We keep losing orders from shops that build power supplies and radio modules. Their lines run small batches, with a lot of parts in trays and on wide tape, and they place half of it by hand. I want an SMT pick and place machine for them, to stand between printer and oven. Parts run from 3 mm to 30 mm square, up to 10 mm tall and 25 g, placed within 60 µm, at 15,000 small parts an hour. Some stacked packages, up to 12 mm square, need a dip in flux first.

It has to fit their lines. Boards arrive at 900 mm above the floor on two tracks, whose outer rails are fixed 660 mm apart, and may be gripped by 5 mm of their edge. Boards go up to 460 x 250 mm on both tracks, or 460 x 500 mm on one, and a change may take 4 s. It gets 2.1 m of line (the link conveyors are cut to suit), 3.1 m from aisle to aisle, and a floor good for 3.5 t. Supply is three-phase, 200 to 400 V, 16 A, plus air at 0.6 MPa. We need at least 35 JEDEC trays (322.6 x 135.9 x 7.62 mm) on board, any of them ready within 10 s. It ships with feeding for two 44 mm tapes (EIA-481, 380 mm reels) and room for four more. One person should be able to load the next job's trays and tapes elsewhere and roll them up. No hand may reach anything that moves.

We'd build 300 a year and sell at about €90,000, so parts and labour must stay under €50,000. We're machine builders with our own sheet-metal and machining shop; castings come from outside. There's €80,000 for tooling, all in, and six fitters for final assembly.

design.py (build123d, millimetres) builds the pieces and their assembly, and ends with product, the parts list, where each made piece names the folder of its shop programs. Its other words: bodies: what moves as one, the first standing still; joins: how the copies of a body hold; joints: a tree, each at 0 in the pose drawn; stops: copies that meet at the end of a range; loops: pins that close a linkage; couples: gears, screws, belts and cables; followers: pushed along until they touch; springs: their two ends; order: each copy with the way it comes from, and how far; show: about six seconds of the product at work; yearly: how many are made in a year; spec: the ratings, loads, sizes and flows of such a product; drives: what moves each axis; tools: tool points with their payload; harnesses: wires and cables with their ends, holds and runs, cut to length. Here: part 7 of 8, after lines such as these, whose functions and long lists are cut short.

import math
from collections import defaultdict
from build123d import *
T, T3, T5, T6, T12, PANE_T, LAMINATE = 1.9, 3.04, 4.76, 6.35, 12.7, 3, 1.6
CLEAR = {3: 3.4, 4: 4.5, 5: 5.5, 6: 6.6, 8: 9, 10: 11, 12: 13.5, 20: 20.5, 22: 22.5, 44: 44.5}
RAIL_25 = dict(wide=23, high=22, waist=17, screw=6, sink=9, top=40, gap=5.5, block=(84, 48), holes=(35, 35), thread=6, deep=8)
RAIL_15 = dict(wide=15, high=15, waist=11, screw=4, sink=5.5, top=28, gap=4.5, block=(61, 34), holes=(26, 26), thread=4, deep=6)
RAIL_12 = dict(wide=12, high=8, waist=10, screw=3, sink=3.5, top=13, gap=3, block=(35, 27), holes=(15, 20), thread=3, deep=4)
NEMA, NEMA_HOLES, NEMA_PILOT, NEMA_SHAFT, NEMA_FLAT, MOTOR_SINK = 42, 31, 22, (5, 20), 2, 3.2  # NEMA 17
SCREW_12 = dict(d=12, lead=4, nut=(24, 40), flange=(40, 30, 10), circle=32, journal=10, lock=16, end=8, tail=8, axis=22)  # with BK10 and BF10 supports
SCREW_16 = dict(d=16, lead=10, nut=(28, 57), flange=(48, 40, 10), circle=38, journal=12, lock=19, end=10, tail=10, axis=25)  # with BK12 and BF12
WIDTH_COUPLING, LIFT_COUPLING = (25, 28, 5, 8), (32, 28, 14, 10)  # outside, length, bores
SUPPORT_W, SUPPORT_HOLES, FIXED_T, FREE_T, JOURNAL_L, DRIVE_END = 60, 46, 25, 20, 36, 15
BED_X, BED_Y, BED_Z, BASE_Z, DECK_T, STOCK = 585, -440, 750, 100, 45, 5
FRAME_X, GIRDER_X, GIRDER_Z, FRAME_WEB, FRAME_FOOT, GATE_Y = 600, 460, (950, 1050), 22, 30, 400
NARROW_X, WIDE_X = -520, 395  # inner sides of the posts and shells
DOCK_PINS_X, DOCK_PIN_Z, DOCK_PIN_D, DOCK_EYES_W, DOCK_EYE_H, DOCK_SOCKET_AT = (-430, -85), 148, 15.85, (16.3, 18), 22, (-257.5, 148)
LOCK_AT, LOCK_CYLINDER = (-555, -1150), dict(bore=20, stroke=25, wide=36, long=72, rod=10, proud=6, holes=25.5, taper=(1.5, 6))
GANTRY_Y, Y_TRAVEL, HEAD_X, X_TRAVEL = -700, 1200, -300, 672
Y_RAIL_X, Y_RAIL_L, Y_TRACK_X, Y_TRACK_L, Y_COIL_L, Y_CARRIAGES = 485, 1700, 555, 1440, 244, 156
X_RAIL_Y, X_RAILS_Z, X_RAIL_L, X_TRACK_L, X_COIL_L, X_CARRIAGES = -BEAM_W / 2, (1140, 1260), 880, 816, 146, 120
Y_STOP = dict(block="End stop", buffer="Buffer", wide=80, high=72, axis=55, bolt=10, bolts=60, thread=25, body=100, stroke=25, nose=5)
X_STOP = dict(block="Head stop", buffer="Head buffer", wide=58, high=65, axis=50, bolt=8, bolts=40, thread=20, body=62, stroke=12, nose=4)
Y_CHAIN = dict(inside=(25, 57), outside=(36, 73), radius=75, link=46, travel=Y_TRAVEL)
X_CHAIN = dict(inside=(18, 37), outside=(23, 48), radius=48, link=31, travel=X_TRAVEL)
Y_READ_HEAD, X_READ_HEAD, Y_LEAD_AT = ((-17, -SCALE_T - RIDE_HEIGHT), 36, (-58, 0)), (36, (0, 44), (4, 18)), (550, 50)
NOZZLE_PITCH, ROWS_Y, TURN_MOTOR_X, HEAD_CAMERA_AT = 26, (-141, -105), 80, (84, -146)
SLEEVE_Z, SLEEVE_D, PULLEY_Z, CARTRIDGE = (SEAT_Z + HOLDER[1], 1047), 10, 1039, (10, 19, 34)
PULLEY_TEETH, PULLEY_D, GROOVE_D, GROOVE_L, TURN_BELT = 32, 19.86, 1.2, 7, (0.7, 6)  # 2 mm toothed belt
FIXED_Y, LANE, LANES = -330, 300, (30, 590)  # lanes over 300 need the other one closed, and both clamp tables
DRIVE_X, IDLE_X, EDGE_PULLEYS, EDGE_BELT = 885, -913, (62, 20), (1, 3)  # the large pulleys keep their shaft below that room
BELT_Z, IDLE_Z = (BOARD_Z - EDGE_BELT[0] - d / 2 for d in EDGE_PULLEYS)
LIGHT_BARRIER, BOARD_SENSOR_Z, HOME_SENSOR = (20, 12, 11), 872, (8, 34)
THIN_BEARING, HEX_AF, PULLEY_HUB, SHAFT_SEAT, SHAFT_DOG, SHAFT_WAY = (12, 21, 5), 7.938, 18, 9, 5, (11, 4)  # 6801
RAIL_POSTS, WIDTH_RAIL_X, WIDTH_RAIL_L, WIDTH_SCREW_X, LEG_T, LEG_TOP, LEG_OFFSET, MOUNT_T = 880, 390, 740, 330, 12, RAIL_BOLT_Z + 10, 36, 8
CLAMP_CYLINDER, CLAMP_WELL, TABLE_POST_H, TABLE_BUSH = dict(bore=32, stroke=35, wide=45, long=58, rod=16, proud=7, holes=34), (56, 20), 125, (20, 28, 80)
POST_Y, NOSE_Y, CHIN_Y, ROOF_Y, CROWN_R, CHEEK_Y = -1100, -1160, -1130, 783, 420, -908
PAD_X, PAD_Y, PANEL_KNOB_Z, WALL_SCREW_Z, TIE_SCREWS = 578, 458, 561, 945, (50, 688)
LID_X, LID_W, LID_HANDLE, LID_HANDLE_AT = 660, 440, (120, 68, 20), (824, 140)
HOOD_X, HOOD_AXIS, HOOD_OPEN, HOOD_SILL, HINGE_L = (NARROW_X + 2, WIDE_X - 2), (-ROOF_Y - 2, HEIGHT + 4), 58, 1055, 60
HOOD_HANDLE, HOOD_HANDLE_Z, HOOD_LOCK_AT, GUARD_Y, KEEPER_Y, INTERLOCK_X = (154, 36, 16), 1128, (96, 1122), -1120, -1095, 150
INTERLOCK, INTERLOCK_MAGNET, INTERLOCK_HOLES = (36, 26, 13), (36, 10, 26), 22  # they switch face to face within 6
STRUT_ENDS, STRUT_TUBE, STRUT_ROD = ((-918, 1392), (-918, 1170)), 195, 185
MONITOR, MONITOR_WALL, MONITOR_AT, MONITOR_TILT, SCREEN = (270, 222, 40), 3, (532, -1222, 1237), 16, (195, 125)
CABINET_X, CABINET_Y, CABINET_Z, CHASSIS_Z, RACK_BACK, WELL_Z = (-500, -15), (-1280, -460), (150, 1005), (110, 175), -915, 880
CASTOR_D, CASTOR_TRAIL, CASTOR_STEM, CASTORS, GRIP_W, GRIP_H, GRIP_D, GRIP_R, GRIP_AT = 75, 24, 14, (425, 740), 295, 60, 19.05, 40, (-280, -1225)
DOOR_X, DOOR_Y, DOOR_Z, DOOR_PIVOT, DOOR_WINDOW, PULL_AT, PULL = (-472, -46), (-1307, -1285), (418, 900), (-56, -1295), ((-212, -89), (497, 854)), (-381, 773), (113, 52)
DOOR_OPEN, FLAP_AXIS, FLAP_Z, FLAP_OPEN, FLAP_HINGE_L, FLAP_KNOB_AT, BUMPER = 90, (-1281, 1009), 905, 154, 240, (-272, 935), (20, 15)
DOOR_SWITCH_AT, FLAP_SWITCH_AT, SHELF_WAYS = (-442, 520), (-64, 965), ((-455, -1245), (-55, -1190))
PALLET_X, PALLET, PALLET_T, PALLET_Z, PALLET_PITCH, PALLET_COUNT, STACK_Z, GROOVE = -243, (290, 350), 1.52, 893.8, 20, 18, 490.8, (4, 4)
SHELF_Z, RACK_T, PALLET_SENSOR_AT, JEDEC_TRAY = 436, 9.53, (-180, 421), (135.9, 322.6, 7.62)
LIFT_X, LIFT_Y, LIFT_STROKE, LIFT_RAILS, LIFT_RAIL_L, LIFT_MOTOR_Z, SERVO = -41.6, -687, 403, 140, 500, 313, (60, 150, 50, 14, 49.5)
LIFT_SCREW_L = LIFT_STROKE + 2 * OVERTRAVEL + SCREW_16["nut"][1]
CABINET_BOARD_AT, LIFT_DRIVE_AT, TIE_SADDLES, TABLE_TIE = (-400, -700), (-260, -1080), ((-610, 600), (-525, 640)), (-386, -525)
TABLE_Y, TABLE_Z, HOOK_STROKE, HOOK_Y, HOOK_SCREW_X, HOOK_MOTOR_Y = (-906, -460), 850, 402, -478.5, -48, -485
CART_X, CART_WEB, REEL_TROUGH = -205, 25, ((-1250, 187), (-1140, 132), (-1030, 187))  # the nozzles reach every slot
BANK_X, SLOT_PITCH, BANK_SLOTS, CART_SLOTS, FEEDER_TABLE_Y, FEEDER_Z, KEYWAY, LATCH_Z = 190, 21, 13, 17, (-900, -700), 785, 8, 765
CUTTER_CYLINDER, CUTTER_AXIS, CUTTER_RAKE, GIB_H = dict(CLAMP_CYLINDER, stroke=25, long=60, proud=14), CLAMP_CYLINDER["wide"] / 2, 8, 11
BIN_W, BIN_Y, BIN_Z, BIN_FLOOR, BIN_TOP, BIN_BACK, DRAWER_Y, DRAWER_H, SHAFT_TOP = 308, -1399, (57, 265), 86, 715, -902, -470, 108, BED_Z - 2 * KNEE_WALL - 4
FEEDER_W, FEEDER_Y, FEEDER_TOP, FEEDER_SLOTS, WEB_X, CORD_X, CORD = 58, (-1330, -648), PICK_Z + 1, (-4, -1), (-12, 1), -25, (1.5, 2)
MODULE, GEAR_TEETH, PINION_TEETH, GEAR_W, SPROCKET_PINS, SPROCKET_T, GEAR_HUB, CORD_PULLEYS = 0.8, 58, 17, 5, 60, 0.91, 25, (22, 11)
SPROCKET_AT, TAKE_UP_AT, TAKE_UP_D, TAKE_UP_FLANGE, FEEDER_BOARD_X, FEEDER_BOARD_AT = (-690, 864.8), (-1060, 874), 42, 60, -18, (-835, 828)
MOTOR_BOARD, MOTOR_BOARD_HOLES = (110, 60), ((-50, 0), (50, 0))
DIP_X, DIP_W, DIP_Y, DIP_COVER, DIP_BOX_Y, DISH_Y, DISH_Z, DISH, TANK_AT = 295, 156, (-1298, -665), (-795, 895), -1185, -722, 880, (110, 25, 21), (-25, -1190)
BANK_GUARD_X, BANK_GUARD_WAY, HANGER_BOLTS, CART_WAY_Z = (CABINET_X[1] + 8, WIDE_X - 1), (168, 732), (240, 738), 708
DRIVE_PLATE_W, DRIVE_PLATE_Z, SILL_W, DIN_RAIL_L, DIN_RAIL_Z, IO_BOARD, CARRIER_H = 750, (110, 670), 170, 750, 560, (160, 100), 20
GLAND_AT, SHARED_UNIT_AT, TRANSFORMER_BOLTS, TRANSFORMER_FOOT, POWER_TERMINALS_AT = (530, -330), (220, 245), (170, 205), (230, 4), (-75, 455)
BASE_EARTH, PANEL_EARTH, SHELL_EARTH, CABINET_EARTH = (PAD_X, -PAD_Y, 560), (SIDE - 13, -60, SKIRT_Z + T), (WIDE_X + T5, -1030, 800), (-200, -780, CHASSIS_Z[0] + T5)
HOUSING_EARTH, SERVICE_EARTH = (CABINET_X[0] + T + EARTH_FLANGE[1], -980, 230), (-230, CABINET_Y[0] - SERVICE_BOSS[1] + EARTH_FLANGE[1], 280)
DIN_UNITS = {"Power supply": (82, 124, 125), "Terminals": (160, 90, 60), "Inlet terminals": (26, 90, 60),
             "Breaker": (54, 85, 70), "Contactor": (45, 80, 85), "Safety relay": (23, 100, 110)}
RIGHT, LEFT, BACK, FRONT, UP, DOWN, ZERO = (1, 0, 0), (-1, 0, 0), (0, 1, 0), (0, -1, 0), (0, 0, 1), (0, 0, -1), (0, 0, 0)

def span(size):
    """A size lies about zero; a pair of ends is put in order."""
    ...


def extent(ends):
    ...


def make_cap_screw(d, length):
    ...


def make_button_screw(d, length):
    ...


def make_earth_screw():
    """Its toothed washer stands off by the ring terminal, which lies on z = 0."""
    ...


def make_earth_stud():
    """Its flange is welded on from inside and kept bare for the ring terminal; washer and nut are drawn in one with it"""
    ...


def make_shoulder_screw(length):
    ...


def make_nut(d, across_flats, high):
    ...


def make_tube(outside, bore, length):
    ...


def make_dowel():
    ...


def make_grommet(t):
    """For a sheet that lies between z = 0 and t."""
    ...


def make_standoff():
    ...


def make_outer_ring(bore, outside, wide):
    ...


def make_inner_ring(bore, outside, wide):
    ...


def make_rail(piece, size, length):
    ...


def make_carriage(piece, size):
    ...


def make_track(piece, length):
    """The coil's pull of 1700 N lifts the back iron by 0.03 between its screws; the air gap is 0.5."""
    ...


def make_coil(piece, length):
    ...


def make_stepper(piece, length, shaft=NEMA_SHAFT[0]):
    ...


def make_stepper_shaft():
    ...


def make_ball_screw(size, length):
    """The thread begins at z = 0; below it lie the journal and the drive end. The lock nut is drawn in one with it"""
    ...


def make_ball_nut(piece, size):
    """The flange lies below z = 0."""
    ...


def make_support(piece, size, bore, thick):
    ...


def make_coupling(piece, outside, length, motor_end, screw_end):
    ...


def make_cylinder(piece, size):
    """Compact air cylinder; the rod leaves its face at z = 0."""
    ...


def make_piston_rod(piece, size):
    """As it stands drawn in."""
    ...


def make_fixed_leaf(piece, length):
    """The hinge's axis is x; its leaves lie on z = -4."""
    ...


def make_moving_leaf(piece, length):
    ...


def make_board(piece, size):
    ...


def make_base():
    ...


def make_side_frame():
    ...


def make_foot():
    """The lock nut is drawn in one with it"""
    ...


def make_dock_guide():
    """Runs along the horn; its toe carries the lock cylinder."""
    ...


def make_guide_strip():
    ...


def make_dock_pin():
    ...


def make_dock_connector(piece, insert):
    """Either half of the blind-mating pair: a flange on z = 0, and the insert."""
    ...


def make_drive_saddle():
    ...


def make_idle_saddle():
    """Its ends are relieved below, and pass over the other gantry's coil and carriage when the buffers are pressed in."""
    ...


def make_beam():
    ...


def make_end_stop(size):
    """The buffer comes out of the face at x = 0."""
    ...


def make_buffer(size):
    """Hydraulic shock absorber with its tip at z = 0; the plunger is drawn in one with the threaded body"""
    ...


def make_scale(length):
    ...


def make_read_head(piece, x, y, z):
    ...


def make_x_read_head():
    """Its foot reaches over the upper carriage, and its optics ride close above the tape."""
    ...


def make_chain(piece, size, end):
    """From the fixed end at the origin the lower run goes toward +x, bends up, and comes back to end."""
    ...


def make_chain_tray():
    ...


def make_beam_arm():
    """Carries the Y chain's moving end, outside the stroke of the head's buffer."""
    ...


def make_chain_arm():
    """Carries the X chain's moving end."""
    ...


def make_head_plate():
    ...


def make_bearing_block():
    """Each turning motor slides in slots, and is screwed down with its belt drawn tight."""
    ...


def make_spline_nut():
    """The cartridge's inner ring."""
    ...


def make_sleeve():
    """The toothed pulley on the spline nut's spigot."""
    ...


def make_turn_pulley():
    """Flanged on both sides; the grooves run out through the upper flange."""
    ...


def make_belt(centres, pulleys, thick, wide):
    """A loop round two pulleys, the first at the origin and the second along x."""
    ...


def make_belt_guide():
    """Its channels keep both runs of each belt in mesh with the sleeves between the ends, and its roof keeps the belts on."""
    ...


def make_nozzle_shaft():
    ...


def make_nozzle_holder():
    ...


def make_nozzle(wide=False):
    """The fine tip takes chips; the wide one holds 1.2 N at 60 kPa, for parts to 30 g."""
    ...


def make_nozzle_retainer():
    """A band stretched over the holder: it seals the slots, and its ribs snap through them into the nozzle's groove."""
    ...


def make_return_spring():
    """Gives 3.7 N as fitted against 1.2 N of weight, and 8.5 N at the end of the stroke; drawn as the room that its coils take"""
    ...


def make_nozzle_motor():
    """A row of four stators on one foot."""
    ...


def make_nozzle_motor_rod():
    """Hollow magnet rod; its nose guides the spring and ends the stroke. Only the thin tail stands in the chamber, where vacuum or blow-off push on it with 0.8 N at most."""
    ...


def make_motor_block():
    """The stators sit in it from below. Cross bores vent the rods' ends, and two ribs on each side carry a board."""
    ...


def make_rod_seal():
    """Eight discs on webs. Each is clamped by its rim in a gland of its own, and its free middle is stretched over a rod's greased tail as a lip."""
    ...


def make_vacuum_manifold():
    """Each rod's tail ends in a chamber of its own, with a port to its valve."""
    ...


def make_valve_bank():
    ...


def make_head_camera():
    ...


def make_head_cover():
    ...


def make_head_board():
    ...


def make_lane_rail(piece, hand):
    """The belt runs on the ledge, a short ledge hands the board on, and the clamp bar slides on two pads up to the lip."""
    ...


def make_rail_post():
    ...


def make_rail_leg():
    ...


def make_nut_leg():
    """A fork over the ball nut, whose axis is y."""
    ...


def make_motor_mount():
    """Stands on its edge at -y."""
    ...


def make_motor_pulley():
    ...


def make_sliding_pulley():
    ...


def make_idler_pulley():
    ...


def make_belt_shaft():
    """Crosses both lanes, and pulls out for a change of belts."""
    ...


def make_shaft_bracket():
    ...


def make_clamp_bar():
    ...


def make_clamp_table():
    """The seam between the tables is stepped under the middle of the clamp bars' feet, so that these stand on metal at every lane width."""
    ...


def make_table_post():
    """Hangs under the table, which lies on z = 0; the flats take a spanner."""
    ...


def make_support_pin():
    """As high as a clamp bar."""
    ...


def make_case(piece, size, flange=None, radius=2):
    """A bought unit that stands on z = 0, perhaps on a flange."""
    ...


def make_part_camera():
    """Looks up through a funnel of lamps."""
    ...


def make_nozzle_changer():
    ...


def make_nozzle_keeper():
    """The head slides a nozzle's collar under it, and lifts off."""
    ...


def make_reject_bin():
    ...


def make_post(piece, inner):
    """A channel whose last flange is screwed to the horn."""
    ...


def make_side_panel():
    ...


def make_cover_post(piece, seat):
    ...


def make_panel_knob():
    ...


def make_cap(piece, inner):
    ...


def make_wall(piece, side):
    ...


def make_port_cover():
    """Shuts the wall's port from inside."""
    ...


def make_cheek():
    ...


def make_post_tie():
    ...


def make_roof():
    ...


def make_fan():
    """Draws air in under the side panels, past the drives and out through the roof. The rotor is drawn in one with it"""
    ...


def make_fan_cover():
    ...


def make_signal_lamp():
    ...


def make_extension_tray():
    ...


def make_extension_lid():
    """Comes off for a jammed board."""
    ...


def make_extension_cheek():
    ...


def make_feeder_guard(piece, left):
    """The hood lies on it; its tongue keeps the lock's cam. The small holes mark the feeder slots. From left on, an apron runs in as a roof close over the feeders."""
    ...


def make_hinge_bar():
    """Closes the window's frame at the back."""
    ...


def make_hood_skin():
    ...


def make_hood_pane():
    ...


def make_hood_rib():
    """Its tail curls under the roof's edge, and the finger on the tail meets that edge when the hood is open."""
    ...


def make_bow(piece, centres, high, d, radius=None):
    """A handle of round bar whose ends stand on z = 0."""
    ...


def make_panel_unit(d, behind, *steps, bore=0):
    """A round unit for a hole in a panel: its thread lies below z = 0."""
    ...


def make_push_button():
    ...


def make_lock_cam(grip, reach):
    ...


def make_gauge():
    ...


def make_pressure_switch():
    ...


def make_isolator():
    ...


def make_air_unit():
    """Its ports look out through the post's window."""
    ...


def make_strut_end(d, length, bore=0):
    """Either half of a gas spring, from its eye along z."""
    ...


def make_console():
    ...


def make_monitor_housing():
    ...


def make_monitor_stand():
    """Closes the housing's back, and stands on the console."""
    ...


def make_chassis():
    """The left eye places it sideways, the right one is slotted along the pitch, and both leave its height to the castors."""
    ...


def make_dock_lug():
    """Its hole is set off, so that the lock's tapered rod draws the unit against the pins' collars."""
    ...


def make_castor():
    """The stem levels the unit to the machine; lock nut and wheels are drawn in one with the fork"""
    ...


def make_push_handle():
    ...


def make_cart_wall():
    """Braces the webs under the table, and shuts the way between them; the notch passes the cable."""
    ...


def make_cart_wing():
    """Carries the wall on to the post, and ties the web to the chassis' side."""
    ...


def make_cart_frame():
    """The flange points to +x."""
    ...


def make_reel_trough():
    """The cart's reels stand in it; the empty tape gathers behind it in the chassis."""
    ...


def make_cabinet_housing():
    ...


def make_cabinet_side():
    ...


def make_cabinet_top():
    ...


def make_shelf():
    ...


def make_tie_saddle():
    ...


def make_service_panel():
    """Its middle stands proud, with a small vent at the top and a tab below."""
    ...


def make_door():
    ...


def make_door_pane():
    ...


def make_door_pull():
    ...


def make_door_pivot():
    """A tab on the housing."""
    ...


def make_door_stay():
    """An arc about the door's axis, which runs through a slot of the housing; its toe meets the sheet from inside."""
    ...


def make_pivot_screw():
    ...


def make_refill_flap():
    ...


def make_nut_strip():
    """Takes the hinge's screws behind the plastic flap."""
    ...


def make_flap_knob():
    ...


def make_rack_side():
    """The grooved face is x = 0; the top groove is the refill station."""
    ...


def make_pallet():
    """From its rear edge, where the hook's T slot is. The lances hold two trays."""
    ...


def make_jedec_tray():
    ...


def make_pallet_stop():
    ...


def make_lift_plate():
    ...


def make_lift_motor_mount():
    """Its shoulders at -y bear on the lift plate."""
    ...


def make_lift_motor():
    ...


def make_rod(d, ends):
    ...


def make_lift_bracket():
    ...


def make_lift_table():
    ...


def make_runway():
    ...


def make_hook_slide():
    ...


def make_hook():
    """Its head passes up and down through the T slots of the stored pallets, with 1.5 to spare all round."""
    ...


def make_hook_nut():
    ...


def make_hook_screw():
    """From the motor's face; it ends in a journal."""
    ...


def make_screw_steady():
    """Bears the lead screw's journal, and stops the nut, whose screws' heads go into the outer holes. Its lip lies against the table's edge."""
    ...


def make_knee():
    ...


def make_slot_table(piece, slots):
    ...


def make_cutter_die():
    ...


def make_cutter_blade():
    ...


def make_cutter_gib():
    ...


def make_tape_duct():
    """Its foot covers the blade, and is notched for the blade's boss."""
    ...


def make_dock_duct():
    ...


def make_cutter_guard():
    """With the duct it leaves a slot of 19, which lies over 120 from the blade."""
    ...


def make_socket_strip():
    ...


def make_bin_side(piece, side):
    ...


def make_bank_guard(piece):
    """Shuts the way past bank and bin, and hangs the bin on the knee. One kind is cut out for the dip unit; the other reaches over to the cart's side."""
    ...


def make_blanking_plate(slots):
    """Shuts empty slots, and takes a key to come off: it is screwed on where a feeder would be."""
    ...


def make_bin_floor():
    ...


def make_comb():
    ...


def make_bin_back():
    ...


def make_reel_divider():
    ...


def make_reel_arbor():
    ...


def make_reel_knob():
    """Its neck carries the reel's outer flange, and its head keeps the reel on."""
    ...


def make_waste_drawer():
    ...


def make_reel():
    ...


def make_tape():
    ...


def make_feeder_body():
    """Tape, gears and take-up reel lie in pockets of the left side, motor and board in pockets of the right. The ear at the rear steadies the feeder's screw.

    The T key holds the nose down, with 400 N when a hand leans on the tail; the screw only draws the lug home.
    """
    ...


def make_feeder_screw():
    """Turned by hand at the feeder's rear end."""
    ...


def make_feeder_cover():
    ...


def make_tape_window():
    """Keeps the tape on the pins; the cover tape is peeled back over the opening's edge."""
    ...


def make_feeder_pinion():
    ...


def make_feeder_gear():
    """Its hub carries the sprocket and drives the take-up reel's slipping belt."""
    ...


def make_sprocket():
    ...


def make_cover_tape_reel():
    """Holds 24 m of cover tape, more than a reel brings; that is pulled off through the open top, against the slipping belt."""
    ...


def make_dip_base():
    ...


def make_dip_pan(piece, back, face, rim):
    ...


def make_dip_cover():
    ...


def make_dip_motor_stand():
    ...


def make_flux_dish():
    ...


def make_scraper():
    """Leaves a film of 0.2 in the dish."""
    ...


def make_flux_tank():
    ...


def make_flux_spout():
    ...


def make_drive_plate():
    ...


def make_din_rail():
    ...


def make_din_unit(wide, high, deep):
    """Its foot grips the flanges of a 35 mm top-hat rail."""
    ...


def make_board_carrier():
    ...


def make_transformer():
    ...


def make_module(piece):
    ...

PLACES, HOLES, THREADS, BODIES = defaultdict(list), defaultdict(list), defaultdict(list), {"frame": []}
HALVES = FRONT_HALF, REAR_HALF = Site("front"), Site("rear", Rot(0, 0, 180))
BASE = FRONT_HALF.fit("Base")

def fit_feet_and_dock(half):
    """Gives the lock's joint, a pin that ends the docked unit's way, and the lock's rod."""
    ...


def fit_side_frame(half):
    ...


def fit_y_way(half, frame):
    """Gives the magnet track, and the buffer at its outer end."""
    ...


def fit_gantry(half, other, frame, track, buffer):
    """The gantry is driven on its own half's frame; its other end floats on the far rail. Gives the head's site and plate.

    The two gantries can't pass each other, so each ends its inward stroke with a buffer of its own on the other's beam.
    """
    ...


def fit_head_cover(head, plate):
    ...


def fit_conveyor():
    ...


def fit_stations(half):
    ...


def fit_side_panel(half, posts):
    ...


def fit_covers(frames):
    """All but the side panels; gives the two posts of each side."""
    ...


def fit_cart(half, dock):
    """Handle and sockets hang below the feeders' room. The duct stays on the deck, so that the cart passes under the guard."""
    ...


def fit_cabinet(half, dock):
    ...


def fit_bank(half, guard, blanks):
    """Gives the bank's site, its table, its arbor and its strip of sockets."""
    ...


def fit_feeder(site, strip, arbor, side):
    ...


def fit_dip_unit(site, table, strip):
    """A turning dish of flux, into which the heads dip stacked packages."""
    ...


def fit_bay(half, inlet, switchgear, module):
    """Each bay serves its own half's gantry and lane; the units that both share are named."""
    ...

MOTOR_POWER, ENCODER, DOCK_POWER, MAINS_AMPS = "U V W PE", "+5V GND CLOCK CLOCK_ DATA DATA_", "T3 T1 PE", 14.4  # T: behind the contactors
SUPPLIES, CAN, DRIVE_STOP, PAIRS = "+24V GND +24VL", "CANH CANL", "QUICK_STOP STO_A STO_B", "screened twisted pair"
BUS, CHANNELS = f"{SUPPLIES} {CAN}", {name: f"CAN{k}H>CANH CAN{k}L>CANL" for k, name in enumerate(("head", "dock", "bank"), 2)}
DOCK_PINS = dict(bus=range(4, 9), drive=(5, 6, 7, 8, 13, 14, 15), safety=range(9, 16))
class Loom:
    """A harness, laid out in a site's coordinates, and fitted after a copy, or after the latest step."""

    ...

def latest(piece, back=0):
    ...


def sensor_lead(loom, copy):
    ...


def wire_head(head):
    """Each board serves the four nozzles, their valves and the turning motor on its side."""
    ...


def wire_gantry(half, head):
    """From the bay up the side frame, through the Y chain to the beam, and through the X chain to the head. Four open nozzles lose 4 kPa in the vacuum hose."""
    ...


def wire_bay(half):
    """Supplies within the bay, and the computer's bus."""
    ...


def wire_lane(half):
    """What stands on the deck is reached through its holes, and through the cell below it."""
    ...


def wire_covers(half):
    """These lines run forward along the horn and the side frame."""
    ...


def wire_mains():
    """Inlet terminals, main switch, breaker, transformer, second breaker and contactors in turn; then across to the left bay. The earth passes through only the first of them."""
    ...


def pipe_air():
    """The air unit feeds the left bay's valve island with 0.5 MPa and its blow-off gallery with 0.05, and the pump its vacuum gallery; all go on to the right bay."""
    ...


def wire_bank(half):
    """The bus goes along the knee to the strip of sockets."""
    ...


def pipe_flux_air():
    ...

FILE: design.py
def wire_cabinet(site):
    """The switches of door and flap lie in series in both channels. The lift's drive runs only while the hook is parked and no pallet bridges the gap."""
    loom, board, drive, (x, z) = Loom(site, "cabinet"), latest("Motor board"), latest("Servo drive"), DOCK_SOCKET_AT
    plug, fork = loom.end("Dock plug-1", (x, CABINET_Y[1] - T5 - 30, z), FRONT), loom.hold("Chassis-1", (x, -620, CHASSIS_Z[0] + T5 + 6.5), FRONT)
    loom.run(plug, fork, cover="ties")
    loom.wires((plug, loom.run(fork, (-330, -675, 170), (-412, -677, 175), loom.socket(board, "J1"), cover="twisted")[1]), "0.5 mm2", BUS, 1, DOCK_PINS["bus"])
    loom.wires((plug, loom.run(fork, (-225, -700, 125), loom.end("Chassis-1", CABINET_EARTH, BACK, "ring M4", UP))[1]), "1.5 mm2", "PE", 0, (3,))
    bonds = [((-330, -760, 140), (-470, -900, 215), loom.end("Cabinet housing-1", HOUSING_EARTH, BACK, "ring M4", RIGHT)),
             ((-300, -850, 130), loom.hold("Chassis-1", (-330, -1100, CHASSIS_Z[0] + T5 + 2), FRONT), (-410, -1190, 190), (-360, -1220, 330), (-300, -1280, 285),
              loom.end("Service panel-1", SERVICE_EARTH, LEFT, "ring M4", BACK))]
    for way in bonds:
        loom.wires((plug, loom.run(fork, *way)[1]), "1.5 mm2", "PE", 0, (3,))
    ends = plug, loom.run(fork, (x, -900, 150), (x, -965, 315), (x, -1025, 315), loom.clamps(drive, 0, 55), cover="ties")[1]
    loom.cable(ends, "0.75 cable", DOCK_POWER, 2)
    loom.cable(ends, f"0.25 {PAIRS} cable", f"GND +24VL {CAN} {DRIVE_STOP}", 0.5, DOCK_PINS["drive"], range(4, 11))
    front, (left, low), (right, high) = CABINET_Y[0], DOOR_SWITCH_AT, FLAP_SWITCH_AT
    way = (-300, -800, 135), loom.hold("Chassis-1", (-400, -1000, CHASSIS_Z[0] + T5 + 4), FRONT), (-440, -1150, 200), (*SHELF_WAYS[0], 400), (-452, front + 33, 465), (left, front + 8, low - 41), (left, front - 10, low - 37)
    door = loom.run(fork, *way, loom.end(latest("Interlock", 1), (left, front - 8, low - INTERLOCK[1] / 2), DOWN, "JST PH 4", RIGHT, fitted_in_place=True))[1]
    way = (-215, -820, 135), (-70, -1130, 200), (*SHELF_WAYS[1], 400), (*SHELF_WAYS[1], 470), loom.hold("Cabinet housing-1", (CABINET_X[1] - T - 2, -1200, 750), UP), (right + 10, -1235, high - 10)
    flap = loom.run(fork, *way, loom.end(latest("Interlock"), (right, front, high), BACK, "JST PH 4", RIGHT, fitted_in_place=True))[1]
    loom.cable((plug, door), "0.14 cable", "DOOR_A DOOR_B", 0.05, (9, 11), (1, 3))
    loom.cable((door, flap), "0.14 cable", "FLAP_A FLAP_B", 0.05, (2, 4), (1, 3))
    loom.cable((flap, plug), "0.14 cable", "DOOR_A_ DOOR_B_", 0.05, (2, 4), (10, 12))
    for name, v, z, kind, nets, amps in (("lift motor", -15, 215, "0.5 screened", f"{MOTOR_POWER} BRAKE GND", 2.6), ("lift encoder", 15, 180, f"0.14 {PAIRS}", "+5V GND DATA DATA_", 0.1)):
        loom = Loom(site, name)
        motor = loom.end("Lift motor-1", (LIFT_X - SCREW_16["axis"] - SERVO[0] / 2, LIFT_Y, z), LEFT)
        loom.cable(loom.run(loom.clamps(drive, 0, v), (-245, LIFT_DRIVE_AT[1] + v + 5, 330), (-180, -1000, z + 105), (-170, -720, z + 5), motor), f"{kind} cable", nets, amps)
    loom = Loom(site, "pallet sensor")
    sensor = loom.end("Pallet sensor-1", (PALLET_SENSOR_AT[0], RACK_BACK + 6, PALLET_SENSOR_AT[1] - LIGHT_BARRIER[1] / 2), DOWN)
    loom.cable(loom.run(loom.clamps(drive, 12, -55), (-240, -1125, 345), (-185, -920, 370), sensor), "0.14 cable", "+24VL GND PALLET_24", 0.02)
    loom = Loom(site, "hook motor")  # hangs in a U under the table
    rising, wall = (loom.tie(f"Tie saddle-{k}", (CABINET_X[0] + T + 10, *at), way) for k, at, way in zip((1, 2), TIE_SADDLES, (UP, DOWN)))
    edge = loom.tie("Tie saddle-3", (*TABLE_TIE, TABLE_Z - T6 - 10), RIGHT)
    plug, _ = loom.run(loom.socket(board, "J2"), (-400, -690, 230), rising)
    loom.run(rising, (-488, -600, 690), (-488, -535, 690), wall, (-485, -525, 380), (-420, -525, 380), (-420, -525, 820), edge, cover="sleeve")
    _, motor = loom.run(edge, (-352, -525, 842), (-350, -510, 866), (-352, -480, 872), loom.end("Hook motor-1", (PALLET_X + HOOK_SCREW_X - NEMA / 2, -470, 872), LEFT))
    loom.cable((plug, motor), "0.14 robot cable", "AXIS_B2 AXIS_B1 AXIS_A1 AXIS_A2", 1)
    way = (-290, -1125, 320), loom.hold("Cabinet housing-1", (CABINET_X[0] + T + 2, -850, 330), BACK), (-488, -630, 430)
    start, _ = loom.run(loom.clamps(drive, -12, -55), *way, rising)
    way = (-355, -545, 830), (-365, -620, 834), loom.hold("Lift table-1", (-382, -740, TABLE_Z - T6 - 2), FRONT), (-370, -850, 828), (-313, -894, 795), (-278, -897, 795)
    loom.cable((start, loom.run(edge, *way, sensor_lead(loom, latest("Home sensor")))[1]), "0.14 robot cable", "+24VL GND PARKED_24", 0.01)


# ================================================================ The machine is put together


def build_machine():
    docks = [fit_feet_and_dock(half) for half in HALVES]
    plate = fit_bay(FRONT_HALF, ["Inlet terminals"], ["Breaker", "Contactor", "Contactor", "Safety relay", "Breaker"], "Transformer")
    FRONT_HALF.through_panel("Mains gland", 20, "Gland nut", (*GLAND_AT, DRIVE_PLATE_Z[0]), DOWN, plate, T3, 20)
    fit_bay(REAR_HALF, [], [], "Vacuum pump")
    fit_conveyor()
    for half in HALVES:
        fit_stations(half)
    duct = REAR_HALF.fit("Dock duct", Pos(CART_X, 0, 0))
    REAR_HALF.of(duct).bolt(5, [(x, BED_Y - 6, BED_Z + T) for x in span(GRIP_W)], DOWN, {duct: T}, BASE, button=True)
    banks = [fit_bank(FRONT_HALF, "Dip bank guard", [1, 3]), fit_bank(REAR_HALF, "Bank guard", [1, 3, -3, 3, 3])]
    _, table, _, strip = banks[0]
    fit_dip_unit(FRONT_HALF.at(Pos(DIP_X, 0, 0)), table, strip)
    for bank, _, arbor, strip in banks:  # each head picks only from its own side
        fit_feeder(bank.at(Pos(SLOT_PITCH * FEEDER_SLOTS[1], 0, 0), "feeder"), strip, arbor, 1)
    frames = [fit_side_frame(half) for half in HALVES]
    ways = [fit_y_way(half, frame) for half, frame in zip(HALVES, frames)]
    for half, other, frame, way in zip(HALVES, HALVES[::-1], frames, ways):
        head, plate = fit_gantry(half, other, frame, *way)
        wire_head(head)
        wire_gantry(half, head)
        fit_head_cover(head, plate)
        wire_bay(half)
        wire_lane(half)
        wire_bank(half)
    pipe_flux_air()
    posts = fit_covers(frames)
    wire_mains()
    pipe_air()
    for half in HALVES:
        wire_covers(half)
    for half, pair in zip(HALVES, posts):
        fit_side_panel(half, pair)
    fit_cabinet(FRONT_HALF, docks[0])
    fit_cart(REAR_HALF, docks[1])


build_machine()


# ================================================================ Assembly


def copies(piece, solid):
    return [place * solid for place in PLACES[piece]]


if __name__ == "__main__":
    assembly = Compound(children=[
        *copies("Standoff", make_standoff()),  # Standoff
        *copies("Earth screw", make_earth_screw()),  # Earth screw
        *copies("Earth stud", make_earth_stud()),  # Earth stud
        *copies("Ring nut", make_tube(29, 22, 4)),  # Ring nut
        *copies("Plate grommet", make_grommet(T5)),  # Plate grommet
        *copies("Sheet grommet", make_grommet(T)),  # Sheet grommet
        *copies("Dowel", make_dowel()),  # Dowel
        *copies("Base", make_base()),  # Base
        *copies("Side frame", make_side_frame()),  # Side frame
        *copies("Dock guide", make_dock_guide()),  # Dock guide
        *copies("Guide strip", make_guide_strip()),  # Guide strip
        *copies("Dock pin", make_dock_pin()),  # Dock pin
        *copies("Foot", make_foot()),  # Foot
        *copies("Lock cylinder", make_cylinder("Lock cylinder", LOCK_CYLINDER)),  # Lock cylinder
        *copies("Lock rod", make_piston_rod("Lock rod", LOCK_CYLINDER)),  # Lock rod
        *copies("Dock socket", make_dock_connector("Dock socket", (4, BED_Y - CABINET_Y[1] - 0.2))),  # Dock socket
        *copies("Dock plug", make_dock_connector("Dock plug", (-T5, 30))),  # Dock plug
        *copies("Drive saddle", make_drive_saddle()),  # Drive saddle
        *copies("Idle saddle", make_idle_saddle()),  # Idle saddle
        *copies("End stop", make_end_stop(Y_STOP)),  # End stop
        *copies("Head stop", make_end_stop(X_STOP)),  # Head stop
        *copies("Head plate", make_head_plate()),  # Head plate
        *copies("Bearing block", make_bearing_block()),  # Bearing block
        *copies("Motor block", make_motor_block()),  # Motor block
        *copies("Vacuum manifold", make_vacuum_manifold()),  # Vacuum manifold
        *copies("Turn pulley", make_turn_pulley()),  # Turn pulley
        *copies("Beam", make_beam()),  # Beam
        *copies("Chain tray", make_chain_tray()),  # Chain tray
        *copies("Beam arm", make_beam_arm()),  # Beam arm
        *copies("Chain arm", make_chain_arm()),  # Chain arm
        *copies("Head cover", make_head_cover()),  # Head cover
        *copies("Sleeve", make_sleeve()),  # Sleeve
        *copies("Belt guide", make_belt_guide()),  # Belt guide
        *copies("Nozzle shaft", make_nozzle_shaft()),  # Nozzle shaft
        *copies("Nozzle", make_nozzle()),  # Nozzle
        *copies("Wide nozzle", make_nozzle(wide=True)),  # Wide nozzle
        *copies("Nozzle retainer", make_nozzle_retainer()),  # Nozzle retainer
        *copies("Nozzle holder", make_nozzle_holder()),  # Nozzle holder
        *copies("Return spring", make_return_spring()),  # Return spring
        *copies("Rod seal", make_rod_seal()),  # Rod seal
        *copies("Head board", make_head_board()),  # Head board
        *copies("Y rail", make_rail("Y rail", RAIL_25, Y_RAIL_L)),  # Y rail
        *copies("Y carriage", make_carriage("Y carriage", RAIL_25)),  # Y carriage
        *copies("X rail", make_rail("X rail", RAIL_15, X_RAIL_L)),  # X rail
        *copies("X carriage", make_carriage("X carriage", RAIL_15)),  # X carriage
        *copies("Y track", make_track("Y track", Y_TRACK_L)),  # Y track
        *copies("Y coil", make_coil("Y coil", Y_COIL_L)),  # Y coil
        *copies("X track", make_track("X track", X_TRACK_L)),  # X track
        *copies("X coil", make_coil("X coil", X_COIL_L)),  # X coil
        *copies("Y scale", make_scale(Y_TRAVEL + 60)),  # Y scale
        *copies("X scale", make_scale(X_TRAVEL + 60)),  # X scale
        *copies("Y read head", make_read_head("Y read head", *Y_READ_HEAD)),  # Y read head
        *copies("X read head", make_x_read_head()),  # X read head
        *copies("Buffer", make_buffer(Y_STOP)),  # Buffer
        *copies("Head buffer", make_buffer(X_STOP)),  # Head buffer
        *copies("Y chain", make_chain("Y chain", Y_CHAIN, Y_TRAVEL / 2)),  # Y chain
        *copies("X chain", make_chain("X chain", X_CHAIN, -HEAD_X)),  # X chain
        *copies("Cartridge outer ring", make_outer_ring(*CARTRIDGE)),  # Cartridge outer ring
        *copies("Cartridge inner ring", make_spline_nut()),  # Cartridge inner ring
        *copies("Nozzle motor", make_nozzle_motor()),  # Nozzle motor
        *copies("Nozzle motor rod", make_nozzle_motor_rod()),  # Nozzle motor rod
        *copies("Turn motor", make_stepper("Turn motor", 38)),  # Turn motor
        *copies("Turn motor shaft", make_stepper_shaft()),  # Turn motor shaft
        *copies("Turn belt", make_belt(TURN_MOTOR_X + 1.5 * NOZZLE_PITCH, (PULLEY_D, PULLEY_D), *TURN_BELT)),  # Turn belt
        *copies("Valve bank", make_valve_bank()),  # Valve bank
        *copies("Head camera", make_head_camera()),  # Head camera
        *copies("Fixed rail", make_lane_rail("Fixed rail", 1)),  # Fixed rail
        *copies("Moving rail", make_lane_rail("Moving rail", -1)),  # Moving rail
        *copies("Rail post", make_rail_post()),  # Rail post
        *copies("Rail leg", make_rail_leg()),  # Rail leg
        *copies("Nut leg", make_nut_leg()),  # Nut leg
        *copies("Motor mount", make_motor_mount()),  # Motor mount
        *copies("Motor pulley", make_motor_pulley()),  # Motor pulley
        *copies("Nozzle keeper", make_nozzle_keeper()),  # Nozzle keeper
        *copies("Sliding pulley", make_sliding_pulley()),  # Sliding pulley
        *copies("Idler pulley", make_idler_pulley()),  # Idler pulley
        *copies("Shaft bracket", make_shaft_bracket()),  # Shaft bracket
        *copies("Belt shaft", make_belt_shaft()),  # Belt shaft
        *copies("Clamp bar", make_clamp_bar()),  # Clamp bar
        *copies("Reject bin", make_reject_bin()),  # Reject bin
        *copies("Nozzle changer", make_nozzle_changer()),  # Nozzle changer
        *copies("Clamp table", make_clamp_table()),  # Clamp table
        *copies("Table post", make_table_post()),  # Table post
        *copies("Width rail", make_rail("Width rail", RAIL_15, WIDTH_RAIL_L)),  # Width rail
        *copies("Width carriage", make_carriage("Width carriage", RAIL_15)),  # Width carriage
        *copies("Width screw", make_ball_screw(SCREW_12, extent(LANES) + SCREW_12["nut"][1])),  # Width screw
        *copies("Width nut", make_ball_nut("Width nut", SCREW_12)),  # Width nut
        *copies("Width fixed support", make_support("Width fixed support", SCREW_12, "journal", FIXED_T)),  # Width fixed support
        *copies("Width free support", make_support("Width free support", SCREW_12, "tail", FREE_T)),  # Width free support
        *copies("Stepper", make_stepper("Stepper", 48)),  # Stepper
        *copies("Stepper shaft", make_stepper_shaft()),  # Stepper shaft
        *copies("Flat stepper", make_stepper("Flat stepper", 25)),  # Flat stepper
        *copies("Flat stepper shaft", make_stepper_shaft()),  # Flat stepper shaft
        *copies("Width coupling", make_coupling("Width coupling", *WIDTH_COUPLING)),  # Width coupling
        *copies("Thin outer ring", make_outer_ring(*THIN_BEARING)),  # Thin outer ring
        *copies("Thin inner ring", make_inner_ring(*THIN_BEARING)),  # Thin inner ring
        *copies("Edge belt", make_belt(math.hypot(DRIVE_X - IDLE_X, IDLE_Z - BELT_Z), EDGE_PULLEYS[::-1], *EDGE_BELT)),  # Edge belt
        *copies("Clamp cylinder", make_cylinder("Clamp cylinder", CLAMP_CYLINDER)),  # Clamp cylinder
        *copies("Clamp rod", make_piston_rod("Clamp rod", CLAMP_CYLINDER)),  # Clamp rod
        *copies("Table bush", make_tube(TABLE_BUSH[1] + 0.03, TABLE_BUSH[0], TABLE_BUSH[2])),  # Table bush
        *copies("Support pin", make_support_pin()),  # Support pin
        *copies("Board sensor", make_case("Board sensor", LIGHT_BARRIER)),  # Board sensor
        *copies("Home sensor", make_rod(HOME_SENSOR[0], (-HOME_SENSOR[1], 0))),  # Home sensor
        *copies("Part camera", make_part_camera()),  # Part camera
        *copies("Air post", make_post("Air post", NARROW_X)),  # Air post
        *copies("Narrow post", make_post("Narrow post", NARROW_X)),  # Narrow post
        *copies("Wide post", make_post("Wide post", WIDE_X)),  # Wide post
        *copies("Narrow cap", make_cap("Narrow cap", NARROW_X)),  # Narrow cap
        *copies("Wide cap", make_cap("Wide cap", WIDE_X)),  # Wide cap
        *copies("Switch cap", make_cap("Switch cap", WIDE_X)),  # Switch cap
        *copies("Narrow wall", make_wall("Narrow wall", -1)),  # Narrow wall
        *copies("Wide wall", make_wall("Wide wall", 1)),  # Wide wall
        *copies("Cheek", make_cheek()),  # Cheek
        *copies("Post tie", make_post_tie()),  # Post tie
        *copies("Roof", make_roof()),  # Roof
        *copies("Fan cover", make_fan_cover()),  # Fan cover
        *copies("Extension tray", make_extension_tray()),  # Extension tray
        *copies("Extension cheek", make_extension_cheek()),  # Extension cheek
        *copies("Extension lid", make_extension_lid()),  # Extension lid
        *copies("Console", make_console()),  # Console
        *copies("Monitor stand", make_monitor_stand()),  # Monitor stand
        *copies("Side panel", make_side_panel()),  # Side panel
        *copies("Port cover", make_port_cover()),  # Port cover
        *copies("Feeder guard", make_feeder_guard("Feeder guard", BANK_GUARD_X[0])),  # Feeder guard
        *copies("Wide feeder guard", make_feeder_guard("Wide feeder guard", NARROW_X + 5)),  # Wide feeder guard
        *copies("Hood skin", make_hood_skin()),  # Hood skin
        *copies("Hinge bar", make_hinge_bar()),  # Hinge bar
        *copies("Hood rib", make_hood_rib()),  # Hood rib
        *copies("Panel post", make_cover_post("Panel post", PAD_X)),  # Panel post
        *copies("Wall post", make_cover_post("Wall post", FRAME_X)),  # Wall post
        *copies("Hood pane", make_hood_pane()),  # Hood pane
        *copies("Monitor housing", make_monitor_housing()),  # Monitor housing
        *copies("Panel knob", make_panel_knob()),  # Panel knob
        *copies("Fan", make_fan()),  # Fan
        *copies("Lid handle", make_bow("Lid handle", *LID_HANDLE, 30)),  # Lid handle
        *copies("Signal lamp", make_signal_lamp()),  # Signal lamp
        *copies("Hood fixed leaf", make_fixed_leaf("Hood fixed leaf", HINGE_L)),  # Hood fixed leaf
        *copies("Hood moving leaf", make_moving_leaf("Hood moving leaf", HINGE_L)),  # Hood moving leaf
        *copies("Hood handle", make_bow("Hood handle", *HOOD_HANDLE)),  # Hood handle
        *copies("Hood lock", make_panel_unit(22, 40, (26, 4), bore=12.06)),  # Hood lock
        *copies("Hood cam", make_lock_cam(KEEPER_Y + T + 0.2 - NOSE_Y, 45)),  # Hood cam
        *copies("Gas spring tube", make_strut_end(15, STRUT_TUBE, 6.06)),  # Gas spring tube
        *copies("Gas spring rod", make_strut_end(6, STRUT_ROD)),  # Gas spring rod
        *copies("Interlock", make_case("Interlock", INTERLOCK)),  # Interlock
        *copies("Interlock magnet", make_case("Interlock magnet", INTERLOCK_MAGNET)),  # Interlock magnet
        *copies("White button", make_push_button()),  # White button
        *copies("Black button", make_push_button()),  # Black button
        *copies("Stop button", make_panel_unit(22, 28, (66, 2), (28, 18), (44, 32))),  # Stop button
        *copies("Isolator", make_isolator()),  # Isolator
        *copies("Isolator block", make_tube(60, 22, 55)),  # Isolator block
        *copies("Gauge", make_gauge()),  # Gauge
        *copies("Gauge nut", make_tube(52, 44, 4)),  # Gauge nut
        *copies("Pressure switch", make_pressure_switch()),  # Pressure switch
        *copies("Air unit", make_air_unit()),  # Air unit
        *copies("Touch panel", make_case("Touch panel", (SCREEN[0] + 35, SCREEN[1] + 75, MONITOR[2] - MONITOR_WALL))),  # Touch panel
        *copies("Chassis", make_chassis()),  # Chassis
        *copies("Dock lug", make_dock_lug()),  # Dock lug
        *copies("Lift plate", make_lift_plate()),  # Lift plate
        *copies("Cart wall", make_cart_wall()),  # Cart wall
        *copies("Cart wing", make_cart_wing()),  # Cart wing
        *copies("Cart frame", make_cart_frame()),  # Cart frame
        *copies("Reel trough", make_reel_trough()),  # Reel trough
        *copies("Cabinet housing", make_cabinet_housing()),  # Cabinet housing
        *copies("Cabinet side", make_cabinet_side()),  # Cabinet side
        *copies("Cabinet top", make_cabinet_top()),  # Cabinet top
        *copies("Shelf", make_shelf()),  # Shelf
        *copies("Service panel", make_service_panel()),  # Service panel
        *copies("Door", make_door()),  # Door
        *copies("Door pivot", make_door_pivot()),  # Door pivot
        *copies("Door stay", make_door_stay()),  # Door stay
        *copies("Nut strip", make_nut_strip()),  # Nut strip
        *copies("Push handle", make_push_handle()),  # Push handle
        *copies("Hook", make_hook()),  # Hook
        *copies("Screw steady", make_screw_steady()),  # Screw steady
        *copies("Door pane", make_door_pane()),  # Door pane
        *copies("Refill flap", make_refill_flap()),  # Refill flap
        *copies("Pallet", make_pallet()),  # Pallet
        *copies("Rack side", make_rack_side()),  # Rack side
        *copies("Lift motor mount", make_lift_motor_mount()),  # Lift motor mount
        *copies("Lift bracket", make_lift_bracket()),  # Lift bracket
        *copies("Lift table", make_lift_table()),  # Lift table
        *copies("Runway", make_runway()),  # Runway
        *copies("Hook slide", make_hook_slide()),  # Hook slide
        *copies("Castor", make_castor()),  # Castor
        *copies("Door pull", make_door_pull()),  # Door pull
        *copies("Door catch", make_panel_unit(4, 6, (20, CABINET_Y[0] - DOOR_Y[0] - T))),  # Door catch
        *copies("Pallet catch", make_panel_unit(4, 4, (13, RACK_BACK - PALLET[1] - CABINET_Y[0] - T))),  # Pallet catch
        *copies("Pallet sensor", make_case("Pallet sensor", LIGHT_BARRIER)),  # Pallet sensor
        *copies("Pallet stop", make_pallet_stop()),  # Pallet stop
        *copies("Flap fixed leaf", make_fixed_leaf("Flap fixed leaf", FLAP_HINGE_L)),  # Flap fixed leaf
        *copies("Flap moving leaf", make_moving_leaf("Flap moving leaf", FLAP_HINGE_L)),  # Flap moving leaf
        *copies("Plate spacer", make_tube(14, CLEAR[6], 12)),  # Plate spacer
        *copies("Pivot screw", make_pivot_screw()),  # Pivot screw
        *copies("Bumper", make_rod(BUMPER[0], (0, BUMPER[1]))),  # Bumper
        *copies("Flap knob", make_flap_knob()),  # Flap knob
        *copies("JEDEC tray", make_jedec_tray()),  # JEDEC tray
        *copies("Lift rail", make_rail("Lift rail", RAIL_15, LIFT_RAIL_L)),  # Lift rail
        *copies("Lift carriage", make_carriage("Lift carriage", RAIL_15)),  # Lift carriage
        *copies("Hook rail", make_rail("Hook rail", RAIL_12, extent(TABLE_Y))),  # Hook rail
        *copies("Hook carriage", make_carriage("Hook carriage", RAIL_12)),  # Hook carriage
        *copies("Lift screw", make_ball_screw(SCREW_16, LIFT_SCREW_L)),  # Lift screw
        *copies("Lift nut", make_ball_nut("Lift nut", SCREW_16)),  # Lift nut
        *copies("Lift fixed support", make_support("Lift fixed support", SCREW_16, "journal", FIXED_T)),  # Lift fixed support
        *copies("Lift free support", make_support("Lift free support", SCREW_16, "tail", FREE_T)),  # Lift free support
        *copies("Lift motor", make_lift_motor()),  # Lift motor
        *copies("Lift motor shaft", make_rod(SERVO[3], (-29.9, 30))),  # Lift motor shaft
        *copies("Lift coupling", make_coupling("Lift coupling", *LIFT_COUPLING)),  # Lift coupling
        *copies("Hook motor", make_stepper("Hook motor", 25, 8)),  # Hook motor
        *copies("Hook motor shaft", make_hook_screw()),  # Hook motor shaft
        *copies("Hook nut", make_hook_nut()),  # Hook nut
        *copies("Tie saddle", make_tie_saddle()),  # Tie saddle
        *copies("Knee", make_knee()),  # Knee
        *copies("Feeder table", make_slot_table("Feeder table", BANK_SLOTS)),  # Feeder table
        *copies("Cart table", make_slot_table("Cart table", CART_SLOTS)),  # Cart table
        *copies("Feeder body", make_feeder_body()),  # Feeder body
        *copies("Reel knob", make_reel_knob()),  # Reel knob
        *copies("Dip base", make_dip_base()),  # Dip base
        *copies("Feeder screw", make_feeder_screw()),  # Feeder screw
        *copies("Cutter blade", make_cutter_blade()),  # Cutter blade
        *copies("Cutter die", make_cutter_die()),  # Cutter die
        *copies("Cutter gib", make_cutter_gib()),  # Cutter gib
        *copies("Feeder gear", make_feeder_gear()),  # Feeder gear
        *copies("Tape duct", make_tape_duct()),  # Tape duct
        *copies("Dock duct", make_dock_duct()),  # Dock duct
        *copies("Cutter guard", make_cutter_guard()),  # Cutter guard
        *copies("Bin left side", make_bin_side("Bin left side", -1)),  # Bin left side
        *copies("Bin right side", make_bin_side("Bin right side", 1)),  # Bin right side
        *copies("Bin floor", make_bin_floor()),  # Bin floor
        *copies("Bin back", make_bin_back()),  # Bin back
        *copies("Comb", make_comb()),  # Comb
        *copies("Waste drawer", make_waste_drawer()),  # Waste drawer
        *copies("Dip cover", make_dip_cover()),  # Dip cover
        *copies("Dip motor stand", make_dip_motor_stand()),  # Dip motor stand

        *copies("Bank guard", make_bank_guard("Bank guard")),  # Bank guard
        *copies("Dip bank guard", make_bank_guard("Dip bank guard")),  # Dip bank guard
        *copies("Narrow blanking plate", make_blanking_plate(1)),  # Narrow blanking plate
        *copies("Blanking plate", make_blanking_plate(3)),  # Blanking plate
        *copies("Wide blanking plate", make_blanking_plate(5)),  # Wide blanking plate
        *copies("Reel divider", make_reel_divider()),  # Reel divider
        *copies("Reel arbor", make_reel_arbor()),  # Reel arbor
        *copies("Dip driver box", make_dip_pan("Dip driver box", DIP_BOX_Y, BIN_TOP + 1, FEEDER_Z + T12)),  # Dip driver box
        *copies("Feeder cover", make_feeder_cover()),  # Feeder cover
        *copies("Tape window", make_tape_window()),  # Tape window
        *copies("Sprocket", make_sprocket()),  # Sprocket
        *copies("Scraper", make_scraper()),  # Scraper
        *copies("Flux dish", make_flux_dish()),  # Flux dish
        *copies("Feeder pinion", make_feeder_pinion()),  # Feeder pinion
        *copies("Cover tape reel", make_cover_tape_reel()),  # Cover tape reel
        *copies("Motor board", make_board("Motor board", MOTOR_BOARD)),  # Motor board
        *copies("Cutter cylinder", make_cylinder("Cutter cylinder", CUTTER_CYLINDER)),  # Cutter cylinder
        *copies("Cutter rod", make_piston_rod("Cutter rod", CUTTER_CYLINDER)),  # Cutter rod
        *copies("Socket strip", make_socket_strip()),  # Socket strip
        *copies("Reel", make_reel()),  # Reel
        *copies("Tape", make_tape()),  # Tape
        *copies("Take up belt", make_belt(math.dist(SPROCKET_AT, TAKE_UP_AT), CORD_PULLEYS, *CORD)),  # Take up belt
        *copies("Flux tank", make_flux_tank()),  # Flux tank
        *copies("Flux spout", make_flux_spout()),  # Flux spout
        *copies("Drive plate", make_drive_plate()),  # Drive plate
        *copies("IO board", make_board("IO board", IO_BOARD)),  # IO board
        *copies("DIN rail", make_din_rail()),  # DIN rail
        *copies("Board carrier", make_board_carrier()),  # Board carrier
        *copies("Power supply", make_din_unit(*DIN_UNITS["Power supply"])),  # Power supply
        *copies("Terminals", make_din_unit(*DIN_UNITS["Terminals"])),  # Terminals
        *copies("Power terminals", make_module("Power terminals")),  # Power terminals
        *copies("Inlet terminals", make_din_unit(*DIN_UNITS["Inlet terminals"])),  # Inlet terminals
        *copies("Breaker", make_din_unit(*DIN_UNITS["Breaker"])),  # Breaker
        *copies("Contactor", make_din_unit(*DIN_UNITS["Contactor"])),  # Contactor
        *copies("Safety relay", make_din_unit(*DIN_UNITS["Safety relay"])),  # Safety relay
        *copies("Servo drive", make_module("Servo drive")),  # Servo drive
        *copies("Valve island", make_module("Valve island")),  # Valve island
        *copies("Transformer", make_transformer()),  # Transformer
        *copies("Computer", make_module("Computer")),  # Computer
        *copies("Vacuum pump", make_module("Vacuum pump")),  # Vacuum pump
        *copies("Mains gland", make_panel_unit(20, 11, (26, 6), (23, 26), bore=9.6)),  # Mains gland
        *copies("Gland nut", make_nut(20, 26, 4)),  # Gland nut
        *copies("Button screw M3x6", make_button_screw(3, 6)),  # Button screw M3x6
        *copies("Button screw M3x8", make_button_screw(3, 8)),  # Button screw M3x8
        *copies("Button screw M4x6", make_button_screw(4, 6)),  # Button screw M4x6
        *copies("Button screw M4x8", make_button_screw(4, 8)),  # Button screw M4x8
        *copies("Button screw M4x10", make_button_screw(4, 10)),  # Button screw M4x10
        *copies("Button screw M4x12", make_button_screw(4, 12)),  # Button screw M4x12
        *copies("Button screw M4x30", make_button_screw(4, 30)),  # Button screw M4x30
        *copies("Button screw M5x6", make_button_screw(5, 6)),  # Button screw M5x6
        *copies("Button screw M5x10", make_button_screw(5, 10)),  # Button screw M5x10
        *copies("Button screw M5x12", make_button_screw(5, 12)),  # Button screw M5x12
        *copies("Button screw M5x16", make_button_screw(5, 16)),  # Button screw M5x16
        *copies("Button screw M5x20", make_button_screw(5, 20)),  # Button screw M5x20
        *copies("Button screw M6x6", make_button_screw(6, 6)),  # Button screw M6x6
        *copies("Button screw M6x12", make_button_screw(6, 12)),  # Button screw M6x12
        *copies("Button screw M6x16", make_button_screw(6, 16)),  # Button screw M6x16
        *copies("Button screw M6x25", make_button_screw(6, 25)),  # Button screw M6x25
        *copies("Cap screw M3x8", make_cap_screw(3, 8)),  # Cap screw M3x8
        *copies("Cap screw M3x10", make_cap_screw(3, 10)),  # Cap screw M3x10
        *copies("Cap screw M3x12", make_cap_screw(3, 12)),  # Cap screw M3x12
        *copies("Cap screw M3x20", make_cap_screw(3, 20)),  # Cap screw M3x20
        *copies("Cap screw M3x30", make_cap_screw(3, 30)),  # Cap screw M3x30
        *copies("Cap screw M3x35", make_cap_screw(3, 35)),  # Cap screw M3x35
        *copies("Cap screw M4x10", make_cap_screw(4, 10)),  # Cap screw M4x10
        *copies("Cap screw M4x12", make_cap_screw(4, 12)),  # Cap screw M4x12
        *copies("Cap screw M4x16", make_cap_screw(4, 16)),  # Cap screw M4x16
        *copies("Cap screw M4x50", make_cap_screw(4, 50)),  # Cap screw M4x50
        *copies("Cap screw M4x70", make_cap_screw(4, 70)),  # Cap screw M4x70
        *copies("Cap screw M5x6", make_cap_screw(5, 6)),  # Cap screw M5x6
        *copies("Cap screw M5x8", make_cap_screw(5, 8)),  # Cap screw M5x8
        *copies("Cap screw M5x12", make_cap_screw(5, 12)),  # Cap screw M5x12
        *copies("Cap screw M5x16", make_cap_screw(5, 16)),  # Cap screw M5x16
        *copies("Cap screw M5x20", make_cap_screw(5, 20)),  # Cap screw M5x20
        *copies("Cap screw M5x25", make_cap_screw(5, 25)),  # Cap screw M5x25
        *copies("Cap screw M5x60", make_cap_screw(5, 60)),  # Cap screw M5x60
        *copies("Cap screw M5x70", make_cap_screw(5, 70)),  # Cap screw M5x70
        *copies("Cap screw M6x12", make_cap_screw(6, 12)),  # Cap screw M6x12
        *copies("Cap screw M6x16", make_cap_screw(6, 16)),  # Cap screw M6x16
        *copies("Cap screw M6x20", make_cap_screw(6, 20)),  # Cap screw M6x20
        *copies("Cap screw M6x25", make_cap_screw(6, 25)),  # Cap screw M6x25
        *copies("Cap screw M6x40", make_cap_screw(6, 40)),  # Cap screw M6x40
        *copies("Cap screw M6x45", make_cap_screw(6, 45)),  # Cap screw M6x45
        *copies("Cap screw M8x16", make_cap_screw(8, 16)),  # Cap screw M8x16
        *copies("Cap screw M8x20", make_cap_screw(8, 20)),  # Cap screw M8x20
        *copies("Cap screw M8x25", make_cap_screw(8, 25)),  # Cap screw M8x25
        *copies("Cap screw M8x80", make_cap_screw(8, 80)),  # Cap screw M8x80
        *copies("Cap screw M10x25", make_cap_screw(10, 25)),  # Cap screw M10x25
        *copies("Cap screw M10x90", make_cap_screw(10, 90)),  # Cap screw M10x90
        *copies("Cap screw M12x40", make_cap_screw(12, 40)),  # Cap screw M12x40
        *copies("Cap screw M12x50", make_cap_screw(12, 50)),  # Cap screw M12x50
        *copies("Shoulder screw 8x5", make_shoulder_screw(5)),  # Shoulder screw 8x5
        *copies("Shoulder screw 8x10", make_shoulder_screw(10)),  # Shoulder screw 8x10
        *copies("Shoulder screw 8x16", make_shoulder_screw(16)),  # Shoulder screw 8x16
